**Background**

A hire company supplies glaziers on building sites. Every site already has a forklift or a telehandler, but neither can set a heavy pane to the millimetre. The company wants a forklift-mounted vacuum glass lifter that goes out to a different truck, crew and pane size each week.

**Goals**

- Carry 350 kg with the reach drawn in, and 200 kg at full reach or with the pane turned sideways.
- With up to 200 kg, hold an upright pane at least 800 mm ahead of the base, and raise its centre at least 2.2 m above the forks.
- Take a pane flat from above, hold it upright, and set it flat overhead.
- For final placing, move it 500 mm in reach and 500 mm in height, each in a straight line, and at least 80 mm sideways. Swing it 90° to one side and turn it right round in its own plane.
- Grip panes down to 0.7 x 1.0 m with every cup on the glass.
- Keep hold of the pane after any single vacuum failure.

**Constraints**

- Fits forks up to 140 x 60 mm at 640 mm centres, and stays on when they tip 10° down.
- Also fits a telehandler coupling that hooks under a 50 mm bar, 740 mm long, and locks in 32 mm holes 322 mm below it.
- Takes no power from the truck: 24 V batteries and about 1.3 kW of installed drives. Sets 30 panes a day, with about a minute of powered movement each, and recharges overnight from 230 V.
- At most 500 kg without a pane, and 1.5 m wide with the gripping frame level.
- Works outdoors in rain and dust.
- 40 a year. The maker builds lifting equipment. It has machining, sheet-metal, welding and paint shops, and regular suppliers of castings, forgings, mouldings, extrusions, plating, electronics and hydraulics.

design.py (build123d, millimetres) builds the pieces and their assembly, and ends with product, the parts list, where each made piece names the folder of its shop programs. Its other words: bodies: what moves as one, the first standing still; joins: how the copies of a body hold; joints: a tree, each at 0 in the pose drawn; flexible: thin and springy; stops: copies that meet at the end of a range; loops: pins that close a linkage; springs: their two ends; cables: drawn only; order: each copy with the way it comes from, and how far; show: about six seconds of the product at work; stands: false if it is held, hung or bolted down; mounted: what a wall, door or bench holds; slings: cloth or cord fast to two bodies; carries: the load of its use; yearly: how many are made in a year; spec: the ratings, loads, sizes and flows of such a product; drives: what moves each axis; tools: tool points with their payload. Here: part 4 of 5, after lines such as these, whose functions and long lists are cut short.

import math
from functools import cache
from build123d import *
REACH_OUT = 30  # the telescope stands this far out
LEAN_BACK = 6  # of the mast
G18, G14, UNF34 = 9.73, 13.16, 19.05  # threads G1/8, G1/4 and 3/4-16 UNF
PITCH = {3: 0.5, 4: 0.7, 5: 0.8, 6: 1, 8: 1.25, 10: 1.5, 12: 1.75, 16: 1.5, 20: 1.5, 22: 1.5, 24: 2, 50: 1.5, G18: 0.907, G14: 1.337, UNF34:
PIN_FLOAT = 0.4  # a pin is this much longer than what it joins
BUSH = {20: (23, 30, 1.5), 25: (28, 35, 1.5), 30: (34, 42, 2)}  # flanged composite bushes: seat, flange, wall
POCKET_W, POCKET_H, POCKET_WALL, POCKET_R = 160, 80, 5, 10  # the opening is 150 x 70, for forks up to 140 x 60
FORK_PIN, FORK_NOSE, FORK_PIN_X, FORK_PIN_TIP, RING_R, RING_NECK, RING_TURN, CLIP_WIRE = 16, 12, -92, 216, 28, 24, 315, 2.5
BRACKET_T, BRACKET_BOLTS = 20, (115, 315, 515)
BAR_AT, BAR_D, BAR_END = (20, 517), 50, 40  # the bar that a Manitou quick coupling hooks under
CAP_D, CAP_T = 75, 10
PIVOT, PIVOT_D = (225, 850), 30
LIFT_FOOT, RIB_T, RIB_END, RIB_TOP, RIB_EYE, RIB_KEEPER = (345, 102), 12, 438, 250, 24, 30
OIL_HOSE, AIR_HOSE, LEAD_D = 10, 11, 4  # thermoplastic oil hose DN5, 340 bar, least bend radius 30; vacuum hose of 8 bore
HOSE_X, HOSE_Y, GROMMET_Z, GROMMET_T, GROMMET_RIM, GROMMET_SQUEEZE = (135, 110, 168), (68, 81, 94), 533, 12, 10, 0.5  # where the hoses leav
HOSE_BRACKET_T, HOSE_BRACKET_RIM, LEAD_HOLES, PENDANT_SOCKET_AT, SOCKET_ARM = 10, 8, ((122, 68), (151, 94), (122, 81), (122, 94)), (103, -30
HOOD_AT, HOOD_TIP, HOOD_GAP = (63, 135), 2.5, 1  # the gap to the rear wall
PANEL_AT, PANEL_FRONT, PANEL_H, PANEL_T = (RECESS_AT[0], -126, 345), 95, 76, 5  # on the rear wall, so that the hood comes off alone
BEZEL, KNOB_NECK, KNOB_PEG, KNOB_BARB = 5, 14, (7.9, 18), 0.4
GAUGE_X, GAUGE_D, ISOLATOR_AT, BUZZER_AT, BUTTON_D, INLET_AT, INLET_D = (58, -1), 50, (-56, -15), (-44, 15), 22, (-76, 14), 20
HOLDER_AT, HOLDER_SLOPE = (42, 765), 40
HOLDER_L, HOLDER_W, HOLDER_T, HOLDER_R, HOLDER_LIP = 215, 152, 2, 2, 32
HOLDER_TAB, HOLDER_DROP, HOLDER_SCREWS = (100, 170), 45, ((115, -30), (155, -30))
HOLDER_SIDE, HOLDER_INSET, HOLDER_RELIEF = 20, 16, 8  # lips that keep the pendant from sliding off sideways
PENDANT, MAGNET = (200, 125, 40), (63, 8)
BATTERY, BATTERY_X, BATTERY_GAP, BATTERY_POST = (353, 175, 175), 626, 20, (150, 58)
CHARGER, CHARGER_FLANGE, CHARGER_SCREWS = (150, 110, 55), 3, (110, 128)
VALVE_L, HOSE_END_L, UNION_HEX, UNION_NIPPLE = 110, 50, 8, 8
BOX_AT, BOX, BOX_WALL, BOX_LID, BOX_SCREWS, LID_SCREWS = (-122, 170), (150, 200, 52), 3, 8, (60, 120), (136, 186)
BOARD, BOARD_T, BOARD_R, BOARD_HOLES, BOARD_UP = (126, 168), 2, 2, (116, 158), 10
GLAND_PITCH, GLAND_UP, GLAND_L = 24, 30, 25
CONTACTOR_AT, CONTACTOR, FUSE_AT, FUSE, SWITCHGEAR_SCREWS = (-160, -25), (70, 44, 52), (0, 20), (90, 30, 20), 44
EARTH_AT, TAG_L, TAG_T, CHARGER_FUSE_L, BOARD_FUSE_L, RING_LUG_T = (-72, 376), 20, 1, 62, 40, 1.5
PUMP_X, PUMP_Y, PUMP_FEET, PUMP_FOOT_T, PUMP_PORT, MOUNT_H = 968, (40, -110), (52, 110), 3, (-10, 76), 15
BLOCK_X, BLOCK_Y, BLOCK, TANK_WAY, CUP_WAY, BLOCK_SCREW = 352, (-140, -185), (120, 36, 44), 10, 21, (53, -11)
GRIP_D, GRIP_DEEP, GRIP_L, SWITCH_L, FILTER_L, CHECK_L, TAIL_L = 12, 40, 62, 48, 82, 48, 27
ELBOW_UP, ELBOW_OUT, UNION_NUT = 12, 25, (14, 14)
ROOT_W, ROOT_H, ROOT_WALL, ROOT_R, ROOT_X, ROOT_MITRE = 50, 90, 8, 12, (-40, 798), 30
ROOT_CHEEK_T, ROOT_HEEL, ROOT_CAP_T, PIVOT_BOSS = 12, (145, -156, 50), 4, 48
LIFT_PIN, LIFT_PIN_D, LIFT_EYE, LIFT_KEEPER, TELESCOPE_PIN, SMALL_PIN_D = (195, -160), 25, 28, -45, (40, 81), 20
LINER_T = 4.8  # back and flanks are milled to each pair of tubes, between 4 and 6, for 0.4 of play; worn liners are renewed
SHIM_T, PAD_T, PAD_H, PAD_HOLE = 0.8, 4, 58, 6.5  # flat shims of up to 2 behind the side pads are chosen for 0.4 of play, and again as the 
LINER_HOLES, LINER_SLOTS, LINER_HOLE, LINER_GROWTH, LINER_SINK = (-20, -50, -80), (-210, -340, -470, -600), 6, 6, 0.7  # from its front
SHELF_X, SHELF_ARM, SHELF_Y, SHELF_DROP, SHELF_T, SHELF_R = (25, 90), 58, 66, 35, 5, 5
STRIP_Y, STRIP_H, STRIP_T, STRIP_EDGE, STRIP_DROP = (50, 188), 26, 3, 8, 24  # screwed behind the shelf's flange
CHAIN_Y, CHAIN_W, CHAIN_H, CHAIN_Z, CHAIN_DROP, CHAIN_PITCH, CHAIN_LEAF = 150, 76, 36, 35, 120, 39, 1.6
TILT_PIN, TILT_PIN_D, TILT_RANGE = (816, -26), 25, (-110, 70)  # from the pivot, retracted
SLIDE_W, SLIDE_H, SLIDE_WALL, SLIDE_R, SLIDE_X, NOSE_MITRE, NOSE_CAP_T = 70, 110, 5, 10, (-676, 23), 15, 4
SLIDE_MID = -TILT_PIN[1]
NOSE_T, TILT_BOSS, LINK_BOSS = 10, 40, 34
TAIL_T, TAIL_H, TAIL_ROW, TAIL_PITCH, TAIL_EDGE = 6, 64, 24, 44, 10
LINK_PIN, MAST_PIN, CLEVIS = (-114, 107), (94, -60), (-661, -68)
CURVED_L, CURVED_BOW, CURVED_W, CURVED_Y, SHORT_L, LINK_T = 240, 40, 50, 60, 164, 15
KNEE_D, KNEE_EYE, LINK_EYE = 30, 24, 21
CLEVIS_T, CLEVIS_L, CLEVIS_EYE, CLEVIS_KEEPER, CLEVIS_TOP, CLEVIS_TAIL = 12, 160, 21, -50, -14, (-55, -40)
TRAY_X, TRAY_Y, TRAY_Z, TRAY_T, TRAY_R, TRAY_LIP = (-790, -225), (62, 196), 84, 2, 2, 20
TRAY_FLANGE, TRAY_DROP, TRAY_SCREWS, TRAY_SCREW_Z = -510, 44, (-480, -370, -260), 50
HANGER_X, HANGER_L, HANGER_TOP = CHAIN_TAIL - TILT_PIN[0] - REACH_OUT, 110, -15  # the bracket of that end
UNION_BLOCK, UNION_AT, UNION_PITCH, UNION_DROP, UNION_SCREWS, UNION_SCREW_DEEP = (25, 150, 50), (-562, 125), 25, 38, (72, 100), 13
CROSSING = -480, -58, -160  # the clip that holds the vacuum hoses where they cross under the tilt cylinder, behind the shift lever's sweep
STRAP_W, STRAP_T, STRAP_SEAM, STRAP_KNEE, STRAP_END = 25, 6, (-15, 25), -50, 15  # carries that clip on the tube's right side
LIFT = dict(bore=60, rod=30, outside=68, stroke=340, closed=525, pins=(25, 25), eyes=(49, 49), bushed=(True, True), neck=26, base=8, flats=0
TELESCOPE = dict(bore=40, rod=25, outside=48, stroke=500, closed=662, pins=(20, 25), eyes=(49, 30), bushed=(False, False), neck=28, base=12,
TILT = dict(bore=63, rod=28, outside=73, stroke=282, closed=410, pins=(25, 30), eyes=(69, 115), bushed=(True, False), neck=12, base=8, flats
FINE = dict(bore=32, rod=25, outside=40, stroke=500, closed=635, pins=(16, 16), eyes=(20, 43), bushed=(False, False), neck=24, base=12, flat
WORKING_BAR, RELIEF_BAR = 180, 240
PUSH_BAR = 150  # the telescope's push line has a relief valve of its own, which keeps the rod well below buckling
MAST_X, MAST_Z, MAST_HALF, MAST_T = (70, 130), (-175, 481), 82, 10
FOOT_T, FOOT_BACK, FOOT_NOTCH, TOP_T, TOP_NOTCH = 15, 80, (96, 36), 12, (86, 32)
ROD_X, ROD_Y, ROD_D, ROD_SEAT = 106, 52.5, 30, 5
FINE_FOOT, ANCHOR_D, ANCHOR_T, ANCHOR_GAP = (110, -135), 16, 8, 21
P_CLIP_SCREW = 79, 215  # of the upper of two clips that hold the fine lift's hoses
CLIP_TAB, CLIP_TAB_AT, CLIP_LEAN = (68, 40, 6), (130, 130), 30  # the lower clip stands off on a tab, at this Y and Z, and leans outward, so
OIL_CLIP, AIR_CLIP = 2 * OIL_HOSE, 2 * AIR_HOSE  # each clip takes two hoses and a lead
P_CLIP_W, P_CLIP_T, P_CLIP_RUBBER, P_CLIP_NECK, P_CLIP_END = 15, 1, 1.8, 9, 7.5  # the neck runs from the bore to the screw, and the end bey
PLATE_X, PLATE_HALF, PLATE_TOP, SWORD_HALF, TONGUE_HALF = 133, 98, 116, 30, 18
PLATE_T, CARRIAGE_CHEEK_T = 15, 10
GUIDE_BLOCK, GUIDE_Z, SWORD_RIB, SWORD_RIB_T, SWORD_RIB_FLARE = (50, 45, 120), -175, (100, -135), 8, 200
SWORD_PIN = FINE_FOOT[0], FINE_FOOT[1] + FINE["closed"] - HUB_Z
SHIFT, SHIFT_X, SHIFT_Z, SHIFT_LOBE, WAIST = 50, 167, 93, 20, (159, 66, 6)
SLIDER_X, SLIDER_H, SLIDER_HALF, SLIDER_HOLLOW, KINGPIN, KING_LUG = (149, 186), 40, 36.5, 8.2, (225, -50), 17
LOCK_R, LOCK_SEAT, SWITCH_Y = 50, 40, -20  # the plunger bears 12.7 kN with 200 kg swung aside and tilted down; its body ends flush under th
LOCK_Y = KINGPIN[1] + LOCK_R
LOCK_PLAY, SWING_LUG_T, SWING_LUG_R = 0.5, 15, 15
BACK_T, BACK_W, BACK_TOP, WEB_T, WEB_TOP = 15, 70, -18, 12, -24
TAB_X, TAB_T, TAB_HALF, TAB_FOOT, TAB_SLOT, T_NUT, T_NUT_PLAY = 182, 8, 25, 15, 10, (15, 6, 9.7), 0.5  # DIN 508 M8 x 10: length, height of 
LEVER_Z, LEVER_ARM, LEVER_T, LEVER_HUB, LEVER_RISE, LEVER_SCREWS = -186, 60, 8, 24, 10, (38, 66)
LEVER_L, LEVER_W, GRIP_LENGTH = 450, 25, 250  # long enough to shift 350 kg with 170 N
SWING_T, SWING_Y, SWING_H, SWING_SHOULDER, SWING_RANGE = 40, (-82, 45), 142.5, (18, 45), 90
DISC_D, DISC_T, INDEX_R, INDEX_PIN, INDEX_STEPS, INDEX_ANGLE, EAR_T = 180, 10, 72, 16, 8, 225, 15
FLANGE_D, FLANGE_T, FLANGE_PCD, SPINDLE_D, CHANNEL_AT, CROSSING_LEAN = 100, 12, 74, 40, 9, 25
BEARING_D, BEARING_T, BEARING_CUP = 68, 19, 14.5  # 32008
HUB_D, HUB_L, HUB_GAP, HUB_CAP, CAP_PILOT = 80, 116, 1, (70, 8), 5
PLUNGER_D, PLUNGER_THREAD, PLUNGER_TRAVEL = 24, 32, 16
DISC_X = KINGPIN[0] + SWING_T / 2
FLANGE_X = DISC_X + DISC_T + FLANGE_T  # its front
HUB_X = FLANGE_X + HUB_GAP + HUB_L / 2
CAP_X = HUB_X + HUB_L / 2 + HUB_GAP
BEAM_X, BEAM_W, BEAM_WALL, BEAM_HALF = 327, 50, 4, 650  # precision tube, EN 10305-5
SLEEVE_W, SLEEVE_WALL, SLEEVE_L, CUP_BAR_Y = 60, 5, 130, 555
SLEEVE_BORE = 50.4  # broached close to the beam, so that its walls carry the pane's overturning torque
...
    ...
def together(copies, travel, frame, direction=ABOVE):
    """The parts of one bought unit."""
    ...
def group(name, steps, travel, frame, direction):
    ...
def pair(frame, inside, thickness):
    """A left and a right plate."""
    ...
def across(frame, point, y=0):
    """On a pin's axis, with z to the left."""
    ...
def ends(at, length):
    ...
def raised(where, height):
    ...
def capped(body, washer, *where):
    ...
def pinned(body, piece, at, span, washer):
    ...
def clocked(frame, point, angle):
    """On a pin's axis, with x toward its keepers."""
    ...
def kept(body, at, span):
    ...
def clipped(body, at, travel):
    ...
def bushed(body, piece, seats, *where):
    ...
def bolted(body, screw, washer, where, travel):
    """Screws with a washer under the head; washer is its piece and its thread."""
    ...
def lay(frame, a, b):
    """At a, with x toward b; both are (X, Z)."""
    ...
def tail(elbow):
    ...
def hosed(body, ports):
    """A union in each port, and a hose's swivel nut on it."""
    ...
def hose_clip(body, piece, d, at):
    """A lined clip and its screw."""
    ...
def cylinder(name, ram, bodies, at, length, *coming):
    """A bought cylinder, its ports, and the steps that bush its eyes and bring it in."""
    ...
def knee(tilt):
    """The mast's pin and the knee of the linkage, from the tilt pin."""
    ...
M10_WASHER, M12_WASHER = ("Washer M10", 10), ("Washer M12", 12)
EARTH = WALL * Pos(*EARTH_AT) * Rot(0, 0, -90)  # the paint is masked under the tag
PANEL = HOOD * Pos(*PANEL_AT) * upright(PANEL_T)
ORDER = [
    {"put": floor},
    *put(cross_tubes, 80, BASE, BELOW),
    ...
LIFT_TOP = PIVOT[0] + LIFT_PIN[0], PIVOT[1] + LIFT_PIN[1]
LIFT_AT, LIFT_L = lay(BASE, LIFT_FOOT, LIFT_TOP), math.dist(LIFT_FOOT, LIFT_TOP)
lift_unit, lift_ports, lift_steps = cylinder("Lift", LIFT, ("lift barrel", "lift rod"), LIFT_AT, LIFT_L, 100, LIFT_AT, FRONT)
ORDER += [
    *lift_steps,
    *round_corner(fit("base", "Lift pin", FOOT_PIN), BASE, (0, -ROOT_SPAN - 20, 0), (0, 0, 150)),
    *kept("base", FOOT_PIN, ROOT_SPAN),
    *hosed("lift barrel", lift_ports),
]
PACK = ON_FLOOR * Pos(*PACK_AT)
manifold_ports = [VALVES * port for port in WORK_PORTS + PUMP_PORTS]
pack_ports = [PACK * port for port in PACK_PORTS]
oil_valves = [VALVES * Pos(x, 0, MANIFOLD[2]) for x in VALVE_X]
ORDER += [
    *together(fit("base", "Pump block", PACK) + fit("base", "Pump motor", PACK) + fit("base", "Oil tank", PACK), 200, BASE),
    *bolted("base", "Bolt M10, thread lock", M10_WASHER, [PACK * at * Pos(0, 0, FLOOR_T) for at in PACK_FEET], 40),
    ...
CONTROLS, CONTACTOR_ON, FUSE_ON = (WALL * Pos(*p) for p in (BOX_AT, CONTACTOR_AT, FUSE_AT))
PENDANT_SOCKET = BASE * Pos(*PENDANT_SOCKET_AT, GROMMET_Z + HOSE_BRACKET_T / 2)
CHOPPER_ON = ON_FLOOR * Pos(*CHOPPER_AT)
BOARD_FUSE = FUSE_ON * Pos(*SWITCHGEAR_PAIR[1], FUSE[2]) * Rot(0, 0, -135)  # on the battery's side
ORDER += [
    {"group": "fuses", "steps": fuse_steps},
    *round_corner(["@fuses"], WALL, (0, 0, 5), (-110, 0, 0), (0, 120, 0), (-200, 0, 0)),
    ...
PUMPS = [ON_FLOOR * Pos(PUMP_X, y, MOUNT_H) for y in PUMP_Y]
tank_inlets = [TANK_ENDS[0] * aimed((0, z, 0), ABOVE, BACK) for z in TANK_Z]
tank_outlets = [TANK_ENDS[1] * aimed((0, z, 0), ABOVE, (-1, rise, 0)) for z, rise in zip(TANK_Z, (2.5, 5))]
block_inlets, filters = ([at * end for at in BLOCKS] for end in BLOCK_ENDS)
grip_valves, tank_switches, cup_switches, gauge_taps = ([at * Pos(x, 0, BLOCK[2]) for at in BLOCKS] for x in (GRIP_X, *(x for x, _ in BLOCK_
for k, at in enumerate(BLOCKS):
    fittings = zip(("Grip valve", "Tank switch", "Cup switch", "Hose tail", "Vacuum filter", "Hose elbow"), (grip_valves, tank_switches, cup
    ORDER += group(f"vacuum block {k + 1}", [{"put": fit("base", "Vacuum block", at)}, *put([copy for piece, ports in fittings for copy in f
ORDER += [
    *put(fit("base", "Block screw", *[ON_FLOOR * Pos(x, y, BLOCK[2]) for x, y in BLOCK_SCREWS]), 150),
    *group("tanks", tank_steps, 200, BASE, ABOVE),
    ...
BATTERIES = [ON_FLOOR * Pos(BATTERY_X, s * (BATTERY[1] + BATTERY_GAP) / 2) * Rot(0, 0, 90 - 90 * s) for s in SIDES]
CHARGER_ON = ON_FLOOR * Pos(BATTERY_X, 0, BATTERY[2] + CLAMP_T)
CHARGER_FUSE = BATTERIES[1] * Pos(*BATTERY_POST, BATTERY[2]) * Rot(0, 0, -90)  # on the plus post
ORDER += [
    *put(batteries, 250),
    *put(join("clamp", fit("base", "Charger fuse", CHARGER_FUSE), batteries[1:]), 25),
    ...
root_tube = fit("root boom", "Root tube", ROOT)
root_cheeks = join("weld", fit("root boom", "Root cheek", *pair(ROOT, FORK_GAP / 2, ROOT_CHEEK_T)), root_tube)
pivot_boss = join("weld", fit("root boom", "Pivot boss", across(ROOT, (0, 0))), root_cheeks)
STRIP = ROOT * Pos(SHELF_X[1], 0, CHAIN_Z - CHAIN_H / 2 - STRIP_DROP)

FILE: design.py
root_steps = [
    {"put": root_tube},
    *put(join("weld", fit("root boom", "Root cap", ROOT * facing(ROOT_X[0] - ROOT_CAP_T)), root_tube), 30, ROOT, BACK),
    *sideways(root_cheeks, 40),
    *put(pivot_boss, 90),
    *put(join("weld", fit("root boom", "Chain shelf", ROOT * Pos(0, 0, CHAIN_Z - CHAIN_H / 2)), root_cheeks[:1]), 40, ROOT, LEFT),
    *bushed("root boom", "Bush 30", pivot_boss, *ends(across(ROOT, (0, 0)), PIVOT_BOSS_L)),
    *put(fit("root boom", "Boom liner", *[ROOT * at for at in LINERS]), 25),
    *put(fit("root boom", "Liner screw, thread lock", *raised([ROOT * at for at in LINER_SCREWS], LINER_T - LINER_SINK)), 20),
    *put(fit("root boom", "Shelf strip", STRIP * facing(-SHELF_T - STRIP_T)), 30, ROOT, BELOW),
    *put(fit("root boom", "Screw M5 x 8, thread lock", *[STRIP * facing(0) * Pos(y, 0) for y in STRIP_HOLES]), 15),
]

# Sliding boom
slide_tube = fit("sliding boom", "Slide tube", SLIDE * Pos(0, 0, SLIDE_MID))
nose_plates = join("weld", fit("sliding boom", "Nose plate", *pair(SLIDE, SLIDE_W / 2, NOSE_T)), slide_tube)
tilt_boss = join("weld", fit("sliding boom", "Tilt boss", across(SLIDE, (0, 0))), nose_plates)
nose_cap = SLIDE * Pos(SLIDE_X[1], 0, SLIDE_MID) * Rot(0, -NOSE_MITRE, 0) * facing(0)
clevis_lugs = join("weld", fit("sliding boom", "Clevis lug", *pair(SLIDE, SLIDE_W / 2, CLEVIS_T)), slide_tube)
tail_screws = [SLIDE * aimed((x, s * (SLIDE_W / 2 + TAIL_T), z), (0, s, 0)) for s in SIDES for x, z in TAIL_HOLES]
PAD_BACK = SLIDE_W / 2 - SLIDE_WALL - SHIM_T
side_pads = [SLIDE * Pos(0, s * (PAD_BACK - PAD_T), SLIDE_MID) * Rot(-s * 90, 0, 0) * Pos(0, -SLIDE_MID) for s in SIDES]
pads = [fit("sliding boom", "Pad shim", *pair(SLIDE, PAD_BACK, SHIM_T)), fit("sliding boom", "Side pad", *side_pads)]
STRAP_X = CROSSING[0] - clip_up(AIR_CLIP)  # its front
slide_steps = [
    {"put": slide_tube},
    *put(join("weld", fit("sliding boom", "Nose cap", nose_cap), slide_tube), 30),
    *sideways(nose_plates, 40),
    *put(tilt_boss, 180),
    *sideways(join("weld", fit("sliding boom", "Link boss", *[across(SLIDE, LINK_PIN, s * sum(LINK_BOSS_Y) / 2) for s in SIDES]), nose_plates), 50),
    *sideways(clevis_lugs, 40),
    *put(join("weld", fit("sliding boom", "Chain hanger", SLIDE * Pos(HANGER_X, 0, HANGER_Z)), clevis_lugs[:1]), 40, SLIDE, LEFT),
    *put(join("weld", fit("sliding boom", "Hose strap", SLIDE * facing(STRAP_X - STRAP_T)), slide_tube), 40, SLIDE, RIGHT),
    *bushed("sliding boom", "Bush 25", tilt_boss, *ends(across(SLIDE, (0, 0)), TILT_BOSS_L)),
    *sideways(fit("sliding boom", "Tail plate", *pair(SLIDE, SLIDE_W / 2, TAIL_T)), 30),
    *put(fit("sliding boom", "Tail screw, thread lock", *tail_screws), 25),
    *(step for both in pads for s, copy in zip(SIDES, both) for step in round_corner([copy], SLIDE, (0, -s * 8, 0), (-170, 0, 0))),
]
UNIONS = SLIDE * Pos(*UNION_AT, HANGER_Z)
chain_ports, head_ports = ([UNIONS * aimed((s * UNION_BLOCK[0] / 2, y, -UNION_DROP), (s, 0, 0), ABOVE) for y, _ in UNION_WAYS] for s in (-1, 1))
CHAIN = ROOT * Pos(0, CHAIN_Y, 0)
chain = fit("root boom", "Drag chain", CHAIN)
chain_anchors = dict(zip(("root boom", "sliding boom"), (CHAIN * at for at in CHAIN_ANCHORS)))
fixed_end, moving_end = (raised([at * hole for hole in CHAIN_THREADS], SHELF_T) for at in chain_anchors.values())
TELESCOPE_AT = ROOT * Pos(TELESCOPE_PIN[0], 0, TELESCOPE_PIN[1])
telescope_unit, telescope_ports, telescope_steps = cylinder("Telescope", TELESCOPE, ("telescope barrel", "telescope rod"), TELESCOPE_AT, TELESCOPE["closed"] + REACH_OUT, 80, ROOT, ABOVE)
root_steps += group("sliding boom", slide_steps, 690, SLIDE, FRONT)
TOP_PIN = clocked(ROOT, LIFT_PIN, LIFT_KEEPER)
ORDER += [
    *group("boom", root_steps, 250, ROOT, ABOVE),
    *pinned("base", "Pivot pin", across(BASE, PIVOT), COLUMN_SPAN, "Large end washer"),
    *pinned("root boom", "Lift pin", TOP_PIN, ROOT_SPAN, "Large end washer"),
    *kept("root boom", TOP_PIN, ROOT_SPAN),
    *together(chain + join("snap", [name for body, at in chain_anchors.items() for name in fit(body, "Chain anchor", at)], chain), 100, ROOT, LEFT),
    *put(fit("root boom", "Screw M6 x 12, thread lock", *fixed_end), 20),
    *bolted("sliding boom", "Screw M6 x 12, thread lock", ("Washer M6", 6), moving_end, 20),
    *put(fit("sliding boom", "Union block", UNIONS), 30, SLIDE, BELOW),
    *put(fit("sliding boom", "Union screw, thread lock", *[SLIDE * Pos(UNION_AT[0], y, HANGER_Z + SHELF_T) for y in UNION_SCREWS]), 20),
    *hosed("sliding boom", chain_ports[:4] + head_ports[:4]),
    *put(fit("sliding boom", "Hose tail", *chain_ports[4:], *head_ports[4:]), 15),
    *hose_clip("sliding boom", "Vacuum clip", AIR_CLIP, SLIDE * aimed((STRAP_X, *CROSSING[1:]), FRONT, ABOVE)),
    *put(fit("sliding boom", "Chain tray", SLIDE * Pos(0, 0, TRAY_Z)), 60),
    *put(fit("sliding boom", "Screw M5 x 8, thread lock", *[across(SLIDE, (x, TRAY_SCREW_Z), SLIDE_W / 2 + TRAY_T) for x in TRAY_SCREWS]), 20),
    *telescope_steps,
    *pinned("root boom", "Telescope pin", across(ROOT, TELESCOPE_PIN), ROOT_SPAN, "Small end washer"),
    *hosed("telescope barrel", telescope_ports),
]

# Tilt cylinder and curved links
MAST_PIN_AT, KNEE = knee(LEAN_BACK)
TILT_AT, TILT_L = lay(SLIDE, CLEVIS, KNEE), math.dist(CLEVIS, KNEE)
tilt_unit, tilt_ports, tilt_steps = cylinder("Tilt", TILT, ("tilt barrel", "tilt rod"), TILT_AT, TILT_L, 200, TILT_AT, FRONT)
CLEVIS_PIN = clocked(SLIDE, CLEVIS, CLEVIS_KEEPER)
LINKS = [f"{side} {kind} link" for kind in ("curved", "short") for side in ("left", "right")]


def link(body, piece, a, b, inside, journal):
    """A link with a bush in each eye, their flanges inboard."""
    s = 1 if body.startswith("left") else -1
    bar = fit(body, piece, pair(lay(SLIDE, a, b), inside, LINK_T)[s < 0])
    eyes = [SLIDE * aimed((x, s * inside, z), (0, -s, 0)) for x, z in (a, b)]
    return group(body, [{"put": bar}, *bushed(body, f"Short bush {journal}", bar, eyes[0]), *bushed(body, "Short bush 30", bar, eyes[1])], 60, SLIDE, (0, s, 0))


ORDER += [
    *tilt_steps,
    *pinned("sliding boom", "Clevis pin", CLEVIS_PIN, CLEVIS_SPAN, "Large end washer"),
    *kept("sliding boom", CLEVIS_PIN, CLEVIS_SPAN),
    *hosed("tilt barrel", tilt_ports),
    *put(fit("sliding boom", "Link pin", across(SLIDE, LINK_PIN)), LINK_SPAN + 10),
    *put(fit("tilt rod", "Knee pin", across(SLIDE, KNEE)), KNEE_SPAN),
    *(step for body in LINKS[:2] for step in link(body, "Curved link", LINK_PIN, KNEE, CURVED_Y, TILT_PIN_D)),
    *capped("sliding boom", "Large end washer", *ends(across(SLIDE, LINK_PIN), LINK_SPAN + PIN_FLOAT)),
    *sideways(fit("tilt rod", "Knee spacer", *[across(SLIDE, KNEE, s * sum(SPACER_Y) / 2) for s in SIDES]), 40),
]

# Mast
foot = fit("mast", "Mast foot", MAST * Pos(0, 0, MAST_Z[0]))
mast_sides = join("weld", fit("mast", "Mast side", *pair(MAST, MAST_HALF, MAST_T)), foot)
stubs = ends(across(MAST, MAST_PIN), 2 * MAST_HALF)
mast_steps = [
    {"put": foot},
    *put(join("weld", fit("mast", "Foot lug", *pair(MAST, ANCHOR_GAP / 2, ANCHOR_T)), foot), 50, MAST),
    *sideways(mast_sides, 40),
    *put(join("weld", fit("mast", "Link stub", *stubs), mast_sides), 30, direction=BELOW),
    *put(join("weld", fit("mast", "Mast top", MAST * Pos(0, 0, MAST_Z[1] - TOP_T)), mast_sides), 40),
    *put(join("weld", fit("mast", "Clip tab", MAST * facing(MAST_X[0]) * Pos(*CLIP_TAB_AT)), mast_sides[:1]), 40, MAST, LEFT),
]

# Carriage
carriage_plate = fit("carriage", "Carriage plate", HEAD * facing(PLATE_X))
guides = [HEAD * Pos(ROD_X, s * ROD_Y, GUIDE_Z) for s in SIDES]
sword_ribs = join("weld", fit("carriage", "Sword rib", *pair(HEAD, SWORD_HALF - SWORD_RIB_T, SWORD_RIB_T)), carriage_plate)
guide_blocks = join("weld", fit("carriage", "Guide block", *guides), carriage_plate, sword_ribs)
LEVER = HEAD * facing(LEVER_X) * Pos(0, LEVER_Z)
carriage_steps = [
    {"put": carriage_plate},
    *put(sword_ribs, 60, HEAD, BACK),
    *put(guide_blocks, 70, HEAD, BACK),
    *put(join("weld", fit("carriage", "Carriage cheek", *pair(HEAD, PLATE_HALF - CARRIAGE_CHEEK_T, CARRIAGE_CHEEK_T)), carriage_plate), 50, HEAD, FRONT),
    *put(join("weld", fit("carriage", "Lever post", LEVER * Pos(0, 0, -LEVER_POST_L)), carriage_plate), 30),
    *bushed("carriage", "Bush 30", guide_blocks, *[end for at in guides for end in ends(at * Pos(0, 0, GUIDE_BLOCK[2] / 2), GUIDE_BLOCK[2])]),
]
FINE_AT = MAST * Pos(FINE_FOOT[0], 0, FINE_FOOT[1]) * Rot(0, -90, 0)
fine_unit, fine_ports, fine_steps = cylinder("Fine lift", FINE, ("mast", "carriage"), FINE_AT, FINE["closed"], 80, MAST, FRONT)
p_clips = MAST * aimed((MAST_X[0], *CLIP_TAB_AT), BACK, (0, cos(CLIP_LEAN), sin(CLIP_LEAN))), across(MAST, P_CLIP_SCREW, MAST_SPAN / 2) * Pos(-clip_arm(OIL_CLIP), 0, 0)
mast_steps += [
    *fine_steps,
    *clipped("mast", across(MAST, FINE_FOOT), 125),
    *hosed("mast", fine_ports),
    *group("carriage", carriage_steps, 80, MAST, FRONT),
    *put(fit("mast", "Guide rod", *[MAST * Pos(ROD_X, s * ROD_Y, ROD_Z) for s in SIDES]), 650),
    *bolted("mast", "Bolt M10, thread lock", M10_WASHER, [MAST * aimed((ROD_X, s * ROD_Y, MAST_Z[0]), BELOW) for s in SIDES], 35),
    *pinned("carriage", "Sword pin", across(HEAD, SWORD_PIN), 2 * SWORD_HALF, "Small end washer"),
    *(step for at in p_clips for step in hose_clip("mast", "P-clip", OIL_CLIP, at)),
]
ORDER += [
    *group("mast", mast_steps, 150, MAST, FRONT),
    *pinned("mast", "Tilt pin", across(SLIDE, (0, 0)), MAST_SPAN, "Large end washer"),
    *put(fit("mast", "Stub sleeve", *raised(stubs, MAST_T + STUB_SLEEVE_L / 2)), 30),
    *(step for body in LINKS[2:] for step in link(body, "Short link", MAST_PIN_AT, KNEE, SHORT_Y, KNEE_D)),
    *capped("mast", "Large end washer", *raised(stubs, MAST_T + STUB_SLEEVE_L)),
    *capped("tilt rod", "Large end washer", *ends(across(SLIDE, KNEE), KNEE_SPAN + PIN_FLOAT)),
]

# Slider and its lever
slider_back = fit("slider", "Slider back", HEAD * facing(SLIDER_X[0]))
slider_places = HEAD * Pos(0, 0, SLIDER_GAP), HEAD * Pos(0, 0, -KING_SPAN / 2)
sliders = join("weld", fit("slider", "Upper slider", slider_places[0]) + fit("slider", "Lower slider", slider_places[1]), slider_back)
shift_rods = [across(HEAD, (SHIFT_X, s * SHIFT_Z)) for s in SIDES]
CLAMP = LEVER * Pos(0, LEVER_ARM, LEVER_T)
CLAMP_SEAT = CLAMP * Pos(0, 0, FLAT_WASHER[8][2]) * Rot(0, 0, 10)
SWING_SWITCH = HEAD * aimed((KINGPIN[0], SWITCH_Y, -KING_SPAN / 2), BELOW)
slider_steps = [
    {"put": slider_back},
    *put(sliders[:1], 40, HEAD),
    *put(sliders[1:], 40, HEAD, BELOW),
    *put(join("weld", fit("slider", "Slider web", HEAD * upright(KINGPIN[1] + SWING_T / 2 + WEB_T)), slider_back, sliders[1:]), 60, HEAD, LEFT),
    *put(join("weld", fit("slider", "Slider tab", HEAD * facing(TAB_X)), sliders[1:]), 40, HEAD, BELOW),
    *bushed("slider", "Bush 25", sliders, *[end for at in shift_rods for end in ends(at, 2 * SLIDER_HALF)]),
    *put(fit("slider", "Grease nipple", *[at * nipple_seat() for at in slider_places]), 15),
    *put(fit("slider", "Swing switch", SWING_SWITCH), 45),
    *put(fit("shift clamp", "T-nut", CLAMP * Pos(0, 0, -LEVER_T - TAB_T)), 15, HEAD, BACK),
]
HANDLE = LEVER * Pos(0, LEVER_RISE, LEVER_T)
shift_lever, lever_handle = fit("shift lever", "Shift lever", LEVER), fit("shift lever", "Lever handle", HANDLE)
ORDER += [
    *group("slider", slider_steps, 80, HEAD, FRONT),
    *(step for at in shift_rods for step in pinned("carriage", "Shift rod", at, 2 * PLATE_HALF, "Large end washer")),
    *put(shift_lever, 40),
    *capped("carriage", "Small end washer", LEVER * Pos(0, 0, LEVER_T + PIN_FLOAT)),
    *put(lever_handle, 20),
    *put(fit("shift lever", "Lever screw, thread lock", *[HANDLE * Pos(x, 0, LEVER_T) for x in LEVER_SCREWS]), 20),
    *put(join("press", fit("shift lever", "Lever grip", HANDLE * aimed((LEVER_L - GRIP_LENGTH, 0, LEVER_T / 2), FRONT, LEFT)), lever_handle), GRIP_LENGTH + 10),
    *put(fit("shift clamp", "Washer M8", CLAMP), 15),
    *together(fit("shift clamp", "Clamp stud", CLAMP_SEAT) + fit("shift clamp", "Clamp handle", CLAMP_SEAT), 30, CLAMP),
]

# Swing block and spindle
SWING = HEAD * facing(KINGPIN[0] - SWING_T / 2)
SPINDLE, HUB, KING = HEAD * facing(FLANGE_X), HEAD * facing(HUB_X), HEAD * Pos(*KINGPIN)
LOCK = HEAD * Pos(KINGPIN[0], LOCK_Y, SLIDER_GAP + PLUNGER_THREAD)
swing_block = fit("swing", "Swing block", SWING)
spindle = fit("swing", "Spindle", SPINDLE)
bearings = ends(HUB, 2 * HUB_SHOULDER)  # front, rear
swivel_inlets = [SWING * aimed((0, s * CHANNEL_AT, 0), BELOW, BACK) for s in SIDES]
swing_steps = [
    {"put": swing_block},
    *put(join("weld", fit("swing", "Swing lug", KING * Pos(0, 0, SWING_H / 2 - SWING_LUG_T)), swing_block), 30, HEAD, BACK),
    *bushed("swing", "Bush 20", swing_block, *ends(KING, SWING_H)),
    *put(fit("swing", "Index disc", HEAD * facing(DISC_X)), 30),
    *put(spindle, 70),
    *put(fit("swing", "Flange screw, thread lock", *[SWING * aimed((x, y, FLANGE_SINK), BELOW) for x, y in FLANGE_BOLTS]), 65),
    *put(fit("swing", "Spindle elbow", *swivel_inlets), 15),
    *put(fit("swing", "O-ring", *[SPINDLE * Pos(0, 0, z) for z in SEALS]), 100),
]
ORDER += [
    *group("swing", swing_steps, 100, HEAD, FRONT),
    *pinned("slider", "Kingpin", KING, KING_SPAN, "Small end washer"),
    *together(fit("slider", "Plunger body", LOCK) + fit("swing lock", "Plunger pin", LOCK), 60, LOCK),
]

# Cross beam on its hub
hub = fit("frame", "Hub", HUB)
arms = [HEAD * facing(BEAM_X) * Rot(0, 0, 90 - 90 * s) for s in SIDES]
beam_arms = join("weld", fit("frame", "Beam arm", arms[0]) + fit("frame", "Right beam arm", arms[1]), hub)
EAR = HEAD * facing(DISC_X + 0.5 + PLUNGER_TRAVEL + PLUNGER_THREAD - EAR_T) * Rot(0, 0, INDEX_ANGLE)
INDEX = EAR * Pos(INDEX_R, 0, EAR_T)
branches = [HUB * HUB_PORTS[0], HUB * HUB_PORTS[1] * Rot(0, 0, -40)]
beam_steps = [
    {"put": hub},
    *put(beam_arms, 50, direction=FRONT),
    *put(join("weld", fit("frame", "Index ear", EAR), hub), 50, direction=FRONT),
    *bushed("frame", "Bearing cup", hub, *bearings),
    *put(fit("swing", "Bearing cone", *bearings), 40),  # packed with grease
    *bushed("frame", "Lip seal", hub, *raised(bearings, BEARING_T)),
    *put(fit("frame", "Hose branch", *branches), 20),
    *put(fit("frame", "Screw M5 x 8, thread lock", *[arms[1] * Pos(x, y, BEAM_W / 2) for x, y in ARM_SCREWS]), 15),
]
ORDER += [
    *group("cross beam", beam_steps, 130, HEAD, FRONT),
    *put(fit("swing", "Hub shim", SPINDLE * Pos(0, 0, SPINDLE_NOSE)), 20),
    *put(fit("swing", "Hub cap", HEAD * facing(CAP_X)), 20),
    *put(fit("swing", "Bolt M10, thread lock", HEAD * facing(CAP_X + HUB_CAP[1])), 35),
    *together(fit("frame", "Plunger body", INDEX) + fit("index pin", "Plunger pin", INDEX), 60, INDEX),
]

# Cup bars and cups
SLEEVE_PLAY, CUFF_PLAY = (SLEEVE_BORE - BEAM_W) / 2, (CUFF_W - CUP_BAR_W) / 2 - CUP_BAR_WALL  # the knobs take it up
CUP_BAR_X = BEAM_X + (SLEEVE_W + CUP_BAR_W) / 2
CUP_Y = CUP_BAR_Y + CUFF_PLAY - (CUFF_W + GUIDE_D) / 2
CUP_X = CUP_BAR_X - GUIDE_L / 2 + STEM_L + CUP_DEEP
CUPS = {}


def knob(kind, thread, at):
    """A star knob whose stud bears at that place, with its point in a hole."""
    seat = at * Pos(0, 0, KNOB[thread][-1])
    return together(fit("frame", kind + " knob", seat) + fit("frame", kind + " stud", seat), 30, at)


for s, side in zip(SIDES, ("left", "right")):
    at = HEAD * aimed((BEAM_X, s * CUP_BAR_Y, -SLEEVE_PLAY), BELOW, (0, s, 0))
    beam_sleeve = fit("frame", "Beam sleeve", at)
    cup_bar = join("weld", fit("frame", "Cup bar", HEAD * aimed((CUP_BAR_X, s * CUP_BAR_Y, 0), BACK, ABOVE)), beam_sleeve)
    steps = [{"put": beam_sleeve}, *put(cup_bar, 40, HEAD, FRONT), *put(join("weld", fit("frame", "Weld nut M12", at * Pos(BAR_PEG, 0, SLEEVE_W / 2)), beam_sleeve), 15)]
    ORDER += group(side + " cup bar", steps, 200, HEAD, (0, s, 0)) + knob("Bar", 12, at * Pos(BAR_PEG, 0, BEAM_W / 2 - SLEEVE_PLAY))
    ORDER += put(fit("frame", "Screw M6 x 12, thread lock", arms[s < 0] * Pos(BEAM_STOP_AT, 0, BEAM_W / 2)), 20)
    ORDER += put(join("press", fit("frame", "Beam plug", HEAD * aimed((BEAM_X, s * BEAM_HALF, 0), (0, s, 0), FRONT)), beam_arms[s < 0:][:1]), 25)
    for z, level in sorted(zip(CUP_Z, ("top", "middle", "bottom")), key=lambda cup: abs(cup[0])):
        body, at = f"{side} {level} cup", HEAD * aimed((CUP_BAR_X, s * (CUP_BAR_Y + CUFF_PLAY), z), (0, s, 0), ABOVE)
        guide = HEAD * facing(CUP_BAR_X - GUIDE_L / 2) * Pos(s * CUP_Y, z)
        lip = guide * Pos(0, 0, STEM_L + CUP_DEEP)
        cuff = fit("frame", "Cup sleeve", at)
        CUPS[body] = dict(at=guide, guide=fit("frame", "Stem guide", guide), stem=fit(body, "Cup stem", guide), spring=fit("frame", "Cup spring", guide * Pos(0, 0, GUIDE_L)),
                          cup=fit(body, "Cup back", lip) + fit(body, "Cup rubber", lip), elbow=guide * aimed((0, 0, -STEM_HEAD[1]), BELOW, (-s * CUP_Y, -z / 2, 0)))
        cup = CUPS[body]
        steps = [
            {"put": cuff},
            *put(join("weld", cup["guide"], cuff), 30, at, BELOW),
            *put(join("weld", fit("frame", "Weld nut", at * Pos(0, 0, CUFF_W / 2)), cuff), 15),
            *put(cup["stem"], 170, guide, BELOW),
            *put(cup["spring"], 110),
            *together(cup["cup"], 30, guide),
            *together(fit(body, "Cup elbow", cup["elbow"]) + fit(body, "Cup coupling", tail(cup["elbow"])), 15, cup["elbow"]),
        ]
        ORDER += group(body, steps, CUP_BAR_L / 2 - abs(z) + 60, HEAD, (0, 0, z)) + knob("Lock", 8, at * Pos(0, 0, CUP_BAR_W / 2 - CUFF_PLAY))
    ORDER += put(join("press", fit("frame", "Bar plug", *ends(HEAD * Pos(CUP_BAR_X, s * CUP_BAR_Y), CUP_BAR_L)), cup_bar), 25)

# Gauges, hood, pendant, coupling and fork pins
gauges = [PANEL * Pos(x, 0, PANEL_T) for x in GAUGE_X]
ISOLATOR, BUZZER, INLET = (PANEL * Pos(*p, PANEL_T) for p in (ISOLATOR_AT, BUZZER_AT, INLET_AT))
UNDER_PANEL = Rot(180, 0, 0) * Pos(0, 0, PANEL_T)
isolator = fit("base", "Isolator", ISOLATOR)
ORDER += [
    *round_corner(isolator, ISOLATOR, (0, 0, -15), (0, 130, 0)),
    *put(fit("base", "Panel nut", ISOLATOR), 15),
    *(step for at in gauges for step in together(fit("base", "Gauge case", at) + fit("base", "Gauge dial", at), 60, at)),
    *put(fit("base", "Buzzer", BUZZER) + fit("base", "Mains inlet", INLET), 55),
    *put(fit("base", "Gauge nut", *[at * UNDER_PANEL for at in gauges]) + fit("base", "Panel nut", BUZZER * UNDER_PANEL), 42),
    *put(fit("base", "Hose elbow", *[at * GAUGE_PORT for at in gauges]), 12),
]
HOLDER = BASE * Pos(HOLDER_AT[0], -COLUMN_SPAN / 2, HOLDER_AT[1]) * Rot(0, -HOLDER_SLOPE, 0)
PENDANT_ON = HOLDER * Pos(HOLDER_T + HOLDER_R + PENDANT[0] / 2, -(HOLDER_W + HOLDER_INSET) / 2, HOLDER_T)
PENDANT_PLUG = PENDANT_SOCKET * Pos(0, 0, SOCKET_FLANGE)
holder = fit("base", "Pendant holder", HOLDER)
pendant = fit("base", "Pendant", PENDANT_ON)
pendant_steps = [
    {"put": pendant + fit("base", "Stop button", PENDANT_ON * Pos(*PENDANT_STOP, PENDANT[2]))},
    *put(join("magnet", join("glue", fit("base", "Pendant magnet", PENDANT_ON), pendant), holder), 20, direction=BELOW),
]
brackets = fit("base", "Coupling bracket", *pair(BASE, BRACKET_Y, BRACKET_T))
caps = ends(across(BASE, BAR_AT), 2 * (BRACKET_Y + BRACKET_T))
fork_pins = [BASE * aimed((FORK_PIN_X, s * FORK_PIN_TIP, POCKET_H / 2), (-s, 0, 0), (0, s, 0)) for s in SIDES]
ORDER += [
    *round_corner(fit("base", "Hood", HOOD), BASE, (40 * tan(HOOD_TIP), 0, 40), (1150, 0, 0)),
    *bolted("base", "Hood screw", ("Hood washer", 6), [HOOD * at for at in HOOD_FIXINGS], 25),
    *put(join("snap", fit("base", "Isolator knob", ISOLATOR * Pos(0, 0, BEZEL)), isolator), 40),
    *put(holder, 60, BASE, RIGHT),
    *put(fit("base", "Screw M6 x 12, thread lock", *[HOLDER * aimed((x, -HOLDER_T, z), RIGHT) for x, z in HOLDER_SCREWS]), 25),
    *group("pendant", pendant_steps, 60, HOLDER, ABOVE),
    *put(fit("base", "Pendant plug", PENDANT_PLUG), 20),
    *put(brackets[:1], 40, BASE, LEFT),
    *put(fit("base", "Coupling bar", across(BASE, BAR_AT)), 60, BASE, RIGHT),
    *put(brackets[1:], 60, BASE, RIGHT),
    *bolted("base", "Bracket bolt, thread lock", M12_WASHER, [at for x in BRACKET_BOLTS for at in ends(across(BASE, (x, BOLT_Z)), 2 * (BRACKET_Y + BRACKET_T))], 50),
    *put(fit("base", "Coupling cap", *caps), 20),
    *put(fit("base", "Cap screw, thread lock", *raised(caps, CAP_T)), 35),
]
for s, at in zip(SIDES, fork_pins):
    body = "left fork pin" if s > 0 else "right fork pin"
    shaft = fit(body, "Fork pin", at)
    ORDER += put(shaft, FORK_PIN_L + 10, at, FRONT) + put(join("snap", fit(body, "R-clip", at * aimed((FORK_CLIP, 0, 0), FRONT, RIGHT)), shaft), 40, direction=BACK)


# Hoses and cables: each runs through corners, which it rounds with the widest bend that fits

OIL, AIR, POWER, MAINS, LEAD, COILED = (OIL_HOSE, "black rubber"), (AIR_HOSE, "#9fb0bd plastic"), (8, "black rubber"), (7, "black rubber"), (LEAD_D, "grey plastic"), (6, "black rubber")
EARTH_WIRE = 3, "#9bc53d plastic"
CABLES = []


def via(body, frame, *points):
    return [(body, Vector(spot(frame, p))) for p in points]


def inside(*points):
    return via("base", BASE, *points)


def out_of(body, at, start, straight):
    """Along the z of a fitting."""
    return via(body, at, (0, 0, start), (0, 0, start + straight))


def into(body, at, start, straight):
    return out_of(body, at, start, straight)[::-1]


def cable(kind, *corners, widest=7):
    """widest: the largest bend radius, in diameters. A bend between two bodies flexes, and takes all the room it has."""
    legs = [b - a for (_, a), (_, b) in zip(corners, corners[1:])]
    spread = [0, *(tan(a.get_angle(b) / 2) for a, b in zip(legs, legs[1:])), 0]
    room = [leg.length / max(a + b, 0.001) for leg, a, b in zip(legs, spread, spread[1:])]
    through = [(*corners[0], legs[0])]
    for k, (body, corner) in enumerate(corners[1:-1]):
        before, after = body if isinstance(body, tuple) else (body, body)
        reach = min(widest * kind[0] if before == after else math.inf, room[k], room[k + 1]) * spread[k + 1]
        through += [(before, corner - legs[k].normalized() * reach, legs[k]), (after, corner + legs[k + 1].normalized() * reach, legs[k + 1])]
    through.append((*corners[-1], legs[-1]))
    through = [a for a, b in zip(through, through[1:]) if (a[1] - b[1]).length > 1] + through[-1:]
    CABLES.append({"d": kind[0], "finish": kind[1], "through": [[body, [round(v, 2) for v in p], [round(v, 3) for v in d.normalized()]] for body, p, d in through]})


def up_the_column(x, y, lane, layer=0):
    """Out of the hood's slot and through the drag chain, in one of its six lanes; a second layer lies inside the first."""
    across_chain, nose = CHAIN_Y + (lane - 2.5) * 11.2, CHAIN_LOOP + (CHAIN_DROP - CHAIN_PITCH) / 2 - layer
    upper, lower, tail_x = CHAIN_Z + 3 - layer, SLIDE_MID + CHAIN_Z - CHAIN_DROP + 4 + layer, HANGER_X - 45 + layer
    return (inside((x, y, 600), (x - 10 + layer, across_chain, 750)) + via("root boom", ROOT, (x - 10 + layer - PIVOT[0], across_chain, upper), (SHELF_X[0] + 90, across_chain, upper), (nose, across_chain, upper - 4))
            + via("sliding boom", SLIDE, (nose - TILT_PIN[0] - REACH_OUT, across_chain, lower - 3), (HANGER_X + 90, across_chain, lower), (tail_x, across_chain, lower)))


def to_the_mast(k, behind=0):
    """In a free loop that bows out from the linkage, up through the clips on the mast's left side, and across its back above the linkage's sweep."""
    (screw, high), up, aside = P_CLIP_SCREW, clip_up(OIL_CLIP), (k - 0.5) * OIL_HOSE
    x, held = screw - clip_arm(OIL_CLIP) - behind, MAST_SPAN / 2 + up + aside
    return (via("sliding boom", SLIDE, (-330, 140 + 14 * k, behind - 124)) + via(("sliding boom", "mast"), p_clips[0], (aside, 210 - behind, up + behind)) + via("mast", p_clips[0], (aside, 10, up + behind), (aside, -35, up + behind))
            + via("mast", MAST, (x, held, high - 33 + 3 * k), (x, held, high + 10), (x, held, 262 + 12 * k + 5 * behind), (x, 60 + 10 * k, 262 + 12 * k + 20 * behind)))


def oil_from(body, port, straight):
    return out_of(body, port, HOSE_END_L, straight)


def oil_to(body, port, straight):
    return into(body, port, HOSE_END_L, straight)


# Oil: pump and tank lines, then two lines to each cylinder; those for the head are coupled at the union block
cable(OIL, *oil_from("base", pack_ports[0], 36), *inside((195, 143, 286), (186, 139, 207)), *oil_to("base", manifold_ports[8], 35))
cable(OIL, *oil_from("base", pack_ports[1], 38), *inside((190, 98, 288), (165, 92, 203)), *oil_to("base", manifold_ports[9], 40))
for k in range(2):
    telescope, tilt, fine, lift = (oil_from("base", port, 24) for port in manifold_ports[k:8:2])
    x = HOSE_X[k]
    cable(OIL, *telescope, *inside((x, HOSE_Y[0], 495), (x, HOSE_Y[0], 780)), *via("root boom", ROOT, (x - PIVOT[0] + 20, 60, 79 + 28 * k), (50, 60, 79 + 28 * k)), *oil_to("telescope barrel", telescope_ports[k], 22))
    cable(OIL, *tilt, *inside((x, HOSE_Y[1], 495)), *up_the_column(x, HOSE_Y[1], k), *oil_to("sliding boom", chain_ports[k], 46))
    cable(OIL, *oil_from("sliding boom", head_ports[k], 26), *oil_to("tilt barrel", tilt_ports[k], 26))
    cable(OIL, *fine, *inside((x, HOSE_Y[2], 495)), *up_the_column(x, HOSE_Y[2], 2 + k), *oil_to("sliding boom", chain_ports[2 + k], 46))
    cable(OIL, *oil_from("sliding boom", head_ports[2 + k], 60), *to_the_mast(k), *oil_to("mast", fine_ports[1 - k], 53 - 12 * k), widest=12)
    cable(OIL, *lift[:1], *inside((x + 1, 177, 438 + 12 * k), (215, 168, 434 + 13 * k), (305 + 14 * k, 125, 425 + 14 * k), (325 + 14 * k, 112, 262 - 14 * k)), *oil_to("lift barrel", lift_ports[k], 48 + 14 * k))

# Vacuum, for each circuit: pump, check valve, tank, grip valve between its two switches, gauge, filter, union block, swivel, three cups
cable(AIR, *out_of("base", PUMPS[0] * PUMP_INLET, CHECK_L, 84), *into("base", tail(tank_inlets[0]), ELBOW_OUT, 20))
cable(AIR, *out_of("base", PUMPS[1] * PUMP_INLET, CHECK_L, 25), *inside((958, 20, 202), (958, 162, 202)), *into("base", tail(tank_inlets[1]), ELBOW_OUT, 25))


def to_the_head(k, under=0):
    """Across under the oil hoses and the tilt cylinder, through the strap's clip, and in a free loop on the mast's right side that has the fine lift's stroke in hand.
    The swing switch's lead is tied under the hoses."""
    x, y, z = CROSSING[0] + (k - 0.5) * AIR_HOSE, CROSSING[1], CROSSING[2] - under
    return (via("sliding boom", SLIDE, (x, 125 + UNION_PITCH * k, z), (x, y - 15, z), (x, -230 + 6 * k, z)) + via(("sliding boom", "carriage"), SLIDE, (-170 + 12 * k, -380 + 6 * k, -170 + 12 * k - 3 * under))
            + via("carriage", HEAD, (110 + 12 * k, -250, -370 + 12 * k - 2 * under)))


for k in range(2):
    y = BLOCK_Y[k]
    cable(AIR, *out_of("base", tail(tank_outlets[k]), ELBOW_OUT, 155 - 65 * k), *inside((690, -100 - 25 * k, 280 + 20 * k), (424, -122 - 58 * k, 285 + 5 * k)), *into("base", tail(block_inlets[k]), ELBOW_OUT, 60))
    cable(AIR, *out_of("base", gauge_taps[k], TAIL_L, 90), *into("base", tail(gauges[k] * GAUGE_PORT), ELBOW_OUT, 60))
    cable(AIR, *out_of("base", filters[k], FILTER_L, 35), *inside((175, y, 250), (220 + 14 * k, -80, 330 - 14 * k), (250 - 8 * k, -50, 400 - 22 * k), (250, 30, 435 - 14 * k), (HOSE_X[2], HOSE_Y[1 + k], 466 - 14 * k)),
          *up_the_column(HOSE_X[2], HOSE_Y[1 + k], 4 + k), *into("sliding boom", chain_ports[4 + k], TAIL_L, 69))
    cable(AIR, *out_of("sliding boom", head_ports[4 + k], TAIL_L, 37 - 9 * k), *to_the_head(k), *via("carriage", HEAD, (156 + 14 * k, -118, -250)),
          *via(("carriage", "slider"), HEAD, (166 + 8 * k, -118 + 4 * k, 9 - 18 * k)), *into("swing", tail(swivel_inlets[k]), ELBOW_OUT, 19), widest=11)

CUP_HOSES = {  # every other cup, counted round the frame, is on the same circuit; X is from the beam's middle
    "left middle cup": (0, 0, 70, (-17, 190, 100), (-12, 310, 75)),
    "right top cup": (0, 1, 45, (-25, -190, 150), (-25, -280, 230), (-17, -290, 360)),
    "right bottom cup": (0, 2, 40, (58, -140, 50), (60, -190, -110), (-12, -240, -330), (-14, -330, -390)),
    "left top cup": (1, 0, 30, (-12, 130, -105), (48, 215, -75), (43, 260, 120), (-12, 300, 310), (-14, 350, 398)),
    "left bottom cup": (1, 1, 50, (-12, 140, -230), (-17, 200, -380), (-17, 320, -395)),
    "right middle cup": (1, 2, 35, (47, -120, -75), (42, -220, -40), (40, -285, 48), (-7, -360, 52)),
}
for body, (circuit, outlet, straight, *points) in CUP_HOSES.items():
    cable(AIR, *out_of("frame", branches[circuit] * BRANCH_TAILS[outlet], BRANCH_OUT, straight), *via("frame", HEAD * Pos(BEAM_X, 0, 0), *points), *into(body, tail(CUPS[body]["elbow"]), COUPLING_OUT, 45), widest=14)

# Power: 16 mm2; the fuses lie in the plus lead, and the isolator in the minus lead
rear_posts, front_posts = ([at * Pos(s * side * BATTERY_POST[0], BATTERY_POST[1], BATTERY[2] + POST_H) for at, s in zip(BATTERIES, SIDES)] for side in (-1, 1))  # at the rear, minus on the left, plus on the right; at the front, the other way round
fuse_studs, contactor_studs = ([at * Pos(*p, size[2] + POST_H) for p in SWITCHGEAR_PAIR] for at, size in ((FUSE_ON, FUSE), (CONTACTOR_ON, CONTACTOR)))
motor_posts, chopper_studs = [PACK * at for at in MOTOR_STUDS], [CHOPPER_ON * at for at in CHOPPER_STUDS]
isolator_studs, buzzer_studs = ([at * aimed((s * x, 0, -FITTING_DEEP), BELOW) for s in SIDES] for at, x in ((ISOLATOR, ISOLATOR_STUD), (BUZZER, BUZZER_STUD)))


def lug(at, frame, *toward):
    """A ring terminal on a stud; the lead leaves sideways."""
    start = at * Pos(0, 0, -4)
    return [("base", start.position), ("base", start.position + Vector(way(frame, toward)) * math.hypot(*toward))]


cable(POWER, *lug(front_posts[0], BASE, 0, -50, 0), *lug(front_posts[1], BASE, 0, 50, 0)[::-1])
cable(POWER, *lug(rear_posts[1], BASE, -42, 60, 0), *inside((300, -72, 240), (190, -70, 190), (150, -45, 140)), *lug(fuse_studs[1], BASE, 14, -20, -6)[::-1])
cable(POWER, *lug(fuse_studs[0], BASE, 4, 0, -70), *inside((104, -70, 78), (170, -112, 80), (184, -182, 104)), *into("base", contactor_studs[1], 0, 20))
cable(POWER, *lug(contactor_studs[0], BASE, 15, 25, 0), *lug(chopper_studs[0], BASE, -30, -18, 0)[::-1])
cable(POWER, *lug(chopper_studs[1], BASE, -20, 26, 0), *inside((113, -56, 116)), *into("base", motor_posts[0], 0, 40), widest=3.2)
cable(POWER, *lug(chopper_studs[2], BASE, -20, 26, 12), *inside((113, -56, 128)), *into("base", motor_posts[1], 0, 50), widest=3.2)
cable(POWER, *lug(chopper_studs[3], BASE, 0, -8, 100), *inside((262, -78, 280), (215, -108, 325), (178, -98, 360)), *lug(isolator_studs[0], BASE, 8, 0, -45)[::-1])
cable(POWER, *lug(isolator_studs[1], BASE, 0, 0, -130), *inside((210, -62, 290), (420, -62, 270), (425, 60, 262)), *lug(rear_posts[0], BASE, -50, -10, 0)[::-1])

# Charger: two leads to the batteries' ends, the plus through its own fuse; the inlet's earth goes to the chassis
charger_ends = [CHARGER_ON * aimed((-CHARGER[0] / 2, y, 22), BACK) for y in (30, -30, 0)]
INLET_BACK = INLET * Rot(180, 0, 0)
cable(LEAD, *out_of("base", charger_ends[0], 0, 45), *lug(rear_posts[0], BASE, 0, -50, 0)[::-1])
cable(LEAD, *out_of("base", charger_ends[1], 0, 60), *into("base", CHARGER_FUSE * aimed((CHARGER_FUSE_L, 0, 8), FRONT), 0, 30))
cable(EARTH_WIRE, *out_of("base", INLET_BACK * Pos(-6, 0), INLET_L, 16), *inside((108, -76, 470)), *into("base", EARTH * aimed((TAG_L, 0, 3), FRONT), 0, 22))
cable(MAINS, *out_of("base", INLET_BACK, INLET_L, 38), *inside((150, -58, 440), (230, -62, 420), (300, -60, 330), (440, -45, 275)), *into("base", charger_ends[2], 0, 45))


def from_board(name, straight, lead=0):
    """Up from its socket, and out through its place in a gland's insert."""
    (_, end), column = next(item for item in SOCKETS.items() if name in item[1])
    (x, y), row, spaced = SOCKET_AT[name], column.index(name) + lead, 2 * (len(column) > 1)
    x, z = x + spaced * (-1) ** row, GLAND_UP + spaced * (1 if row > 1 else -1)
    return via("base", CONTROLS, (x, y, BOARD_UP + BOARD_T), (x, y, z), (x, end * (BOX[1] / 2 + GLAND_L + straight), z))


def lead(*corners):
    cable(LEAD, *corners, widest=3.2)


lead(*from_board("supply", 9), *inside((132, -160, 176), (134, -110, 140), (125, -84, 96)), *into("base", BOARD_FUSE * aimed((BOARD_FUSE_L, 0, 6), FRONT), 0, 30))
lead(*from_board("supply", 24, 1), *inside((150, -160, 150), (158, -112, 142), (292, -112, 135)), *lug(chopper_studs[3], BASE, 0, -10, 0)[:1])
lead(*from_board("contactor", 47))
lead(*from_board("buzzer", 13), *inside((142, -166, 168), (146, -160, 330), (178, -72, 400), (182, -72, 480)), *lug(buzzer_studs[0], BASE, 14, 0, 0)[::-1])
for k in range(2):
    y, n, lane = BLOCK_Y[k], k + 1, -118 - 44 * k
    lead(*from_board(f"cups {n}", 13), *inside((150, lane + 2, 166), (250, lane + 2, 190), (312, lane, 190)), *into("base", cup_switches[k], SWITCH_L, 26))
    lead(*from_board(f"grip {n}", 26), *inside((160, lane + 2, 154), (255, lane + 6, 200), (340, lane + 2, 202)), *into("base", grip_valves[k], GRIP_L, 24))
    lead(*from_board(f"tank {n}", 32), *inside((160, lane - 2, 146), (265, lane, 180), (372, lane + 3, 184)), *into("base", tank_switches[k], SWITCH_L, 24))
    lead(*from_board(f"pump {n}", 20), *inside((150, lane - 3, 160), (200, lane - 4, 175), (255, -205, 190 - 5 * k), (915 + 6 * k, -205, 150 - 5 * k), (915 + 6 * k, PUMP_Y[k] + 80, 135)), *into("base", PUMPS[k] * PUMP_LEADS, 0, 18))
lead(*from_board("speed", 45), *into("base", CHOPPER_ON * CHOPPER_PLUG, 0, 50))
lead(*from_board("angle", 16), *inside((300, -96, 165)), *into("lift barrel", LIFT_AT * sensor_plug(LIFT), 0, 40))
for k, (name, valve) in enumerate(zip(SOCKETS[2, -1], oil_valves)):
    lead(*from_board(name, 28 - 5 * k), *inside((150, -54 - 4 * (k % 2), 148 + 5 * k), (225, -50, 275 + 5 * k), (280 + 5 * k, 30, 290 + 5 * k)), *into("base", valve, VALVE_L, 19 + 5 * k))

# The other sensors' leads leave the box's top, and pass behind the column
lead(*from_board("pressure", 14), *inside((88, -60, 448), (95, 47, 450), (215, 47, 470), (330, 100, 470), (385, 130, 430)), *into("lift barrel", LIFT_AT * sense_port(LIFT), SWITCH_L, 22))
lead(*from_board("reach", 20), *inside((88, -60, 454), (92, 40, 460), (*LEAD_HOLES[0], 490), (*LEAD_HOLES[0], 780)), *via("root boom", ROOT, (-80, 56, 93), (-20, 40, 140)), *into("telescope barrel", TELESCOPE_AT * sensor_plug(TELESCOPE), 0, 22))
cable(LEAD, *from_board("swing", 26), *inside((88, -60, 460), (95, 52, 466), (148, 54, 470), (*LEAD_HOLES[1], 495)), *up_the_column(*LEAD_HOLES[1], 4.5, 10),
      *via("sliding boom", SLIDE, (HANGER_X - 35, 175, -138), (-530, 175, -142)), *to_the_head(0.5, 7.5), *via(("carriage", "slider"), HEAD, (225, -110, -250)), *into("slider", SWING_SWITCH, SWING_SWITCH_TAIL, 40), widest=25)
for k, (name, plug) in enumerate((("tilt stroke", TILT_AT * sensor_plug(TILT)), ("fine stroke", FINE_AT * sensor_plug(FINE)))):
    hole, y = LEAD_HOLES[2 + k], 125 + 25 * k
    onward = to_the_mast(0.5, 7.5) + into("mast", plug, 0, 30) if k else via("sliding boom", SLIDE, (-400, y - 20, -108)) + into("tilt barrel", plug, 0, 50)
    cable(LEAD, *from_board(name, 9, k), *inside((102 + 5 * k, -108, 446), (92, -62, 478 - 6 * k), (92, 52 - 5 * k, 478 - 6 * k), (122, 52 - 5 * k, 478 - 6 * k), (*hole, 492 - 10 * k)), *up_the_column(*hole, 0.5 + 2 * k, 10),
          *via("sliding boom", SLIDE, (HANGER_X - 35, y, -138), (-535, y, -140), (-490, y - 2, -106)), *onward, widest=17)

# The pendant's lead plugs into the hose bracket, where an extension lead or a radio set's receiver goes on instead for work aloft.
# It is coiled, 0.66 m closed, and reaches 3 m, so that the operator can stand at the pane; it hangs beside the hood, before the carrier's reach
COIL_PATH, COIL_BEND, COIL_R, COIL_PITCH = ((215, -150, 640), (330, -275, 560), (400, -285, 330), (520, -275, 560), (330, -150, 800)), 70, 18, 7.5
coil_axis = FilletPolyline(*COIL_PATH, radius=COIL_BEND).wire()
COIL_QUARTERS = 4 * round(coil_axis.length / COIL_PITCH)
coil, spoke = [], Vector(ABOVE)
for k in range(COIL_QUARTERS + 1):
    along = coil_axis % (k / COIL_QUARTERS)
    spoke = along.cross(spoke).normalized()
    coil.append(tuple(coil_axis @ (k / COIL_QUARTERS) + spoke * COIL_R * math.sqrt(2)))
cable(COILED, *from_board("pendant", 22), *into("base", PENDANT_SOCKET * Rot(180, 0, 0), 15, 25))
cable(COILED, *out_of("base", PENDANT_PLUG, PLUG_L - PLUG_THREAD, 35), *inside((110, -90, 650), *coil, (290, -134, 900)), *into("base", PENDANT_ON * PENDANT_LEAD, GLAND_L, 45))


STEEL, MILD, SHAFT, ALUMINIUM = "structural steel S355", "mild steel S235", "alloy steel 42CrMo4", "aluminium 6061-T6"
BLUE, SILVER, ZINC, BLACK = "#15549a paint", "#d3d6da paint", "zinc steel", "black plastic"


def made(material, finish, *names):
    return {name: {"folder": name.lower().replace(" ", "_"), "material": material, "finish": finish} for name in names}


def bought(name, material, finish, grams, *threads):
    return {"bought": name, "material": material, "finish": finish, "grams": grams, **({"threads": list(threads)} if threads else {})}


def thread(male, d, length, at=Pos()):
    """Down from at; a fine thread is given with its pitch."""
    d, pitch = d if isinstance(d, tuple) else (d, PITCH[d])
    return {"male": male, "d": d, "pitch": pitch, "from": spot(at), "to": spot(at, (0, 0, -length))}


def ram_pieces(name, ram):
    unit = f"hydraulic cylinder {ram['bore']}/{ram['rod']} x {ram['stroke']}, with load-holding valve and stroke sensor 24 V, 4-20 mA, {RELIEF_BAR} bar"
    unit += f", and a relief valve set to {PUSH_BAR} bar from its push port to its pull port" * (ram is TELESCOPE)
    area = math.pi / 4 * 0.00785  # grams a mm, for each mm2 of diameter squared
    return {
        name + " barrel": bought(unit, "steel", BLUE, round(area * (ram["outside"] ** 2 - ram["bore"] ** 2) * ram["closed"] + 25 * ram["bore"], -1), *(thread(False, G14, 12, at) for at in barrel_ports(ram))),
        name + " rod": bought(unit, "steel, hard chromed", "chrome", round(area * (ram["rod"] ** 2 * ram["closed"] + (ram["bore"] ** 2 - ram["rod"] ** 2) * ram["stop"]) + 8 * ram["bore"], -1)),
    }


def composite_bush(d, length, grams):
    return bought(f"flanged composite bush {d} x {BUSH[d][0]} x {length}, flange {BUSH[d][1]}", "mild steel strip with sintered bronze and PTFE lining", "tin-plated steel", grams)


def push(ram, bar):
    """Newtons."""
    return math.pi / 4 * ram["bore"] ** 2 * bar / 10


def pull(ram, bar):
    return push(ram, bar) * (1 - (ram["rod"] / ram["bore"]) ** 2)


def drive(joint, unit, ram, force, lever, speed):
    """force: push, or pull where the load can be on the rod's side; lever: metres from the joint to the cylinder's line as drawn, or 1 on a slide."""
    return {"joint": joint, "by": unit, "rated": round(force(ram, WORKING_BAR) * lever, -1), "peak": round(force(ram, RELIEF_BAR) * lever, -1), "speed": speed, "brake": True}


def joint(name, kind, on, moves, frame, axis=ABOVE, **more):
    return {"name": name, "type": kind, "on": on, "moves": moves, "at": spot(frame), "axis": way(frame, axis), **more}


def loop(a, b, frame, **more):
    return {"between": [a, b], "at": spot(frame), "axis": way(frame), **more}


def stroke(ram, length):
    return [round(ram["closed"] - length, 2), round(ram["closed"] + ram["stroke"] - length, 2)]


LIFT_LEVER = abs(Vector(*LIFT_PIN).cross(Vector(*LIFT_TOP) - Vector(*LIFT_FOOT)).Z) / LIFT_L / 1000
TILT_LEVER = (math.dist(CLEVIS, knee(LEAN_BACK + 1)[1]) - TILT_L) / math.radians(1) / 1000
PAYLOAD = 350
PANE = spot(HEAD, (CUP_X, 0, 0))
POWER_PACK = "hydraulic power pack 24 V 1200 W, gear pump 1.1 cm3, relief valve, filter and 1.6 L tank"
PLUNGER = "index plunger M24x2, hardened pin 16, travel 16, no rest position"
BEARING = "taper roller bearing 32008, 40 x 68 x 19"
CUP = "vacuum suction cup 270 mm for glass, ribbed EPDM on an aluminium back, M16x1.5, 3400 N"
CLAMPING_LEVER = "ratchet clamping handle, stud M8 x 20, 63 mm long"
LOCK_KNOB, BAR_KNOB = "star knob 40, M8x20 stud with dog point 5.5 x 4, DIN 6336", "star knob 63, M12x24 stud with dog point 5.5 x 4, DIN 6336"
COUPLING = "self-closing quick coupling for vacuum, hose 8 mm, with its swivel elbow nipple G1/8"
P_CLIP, VACUUM_CLIP = (f"rubber-lined hose clip DIN 3016 form D, {d} x {P_CLIP_W}, hole 6.4 at {clip_arm(d):g} from its axis" for d in (OIL_CLIP, AIR_CLIP))
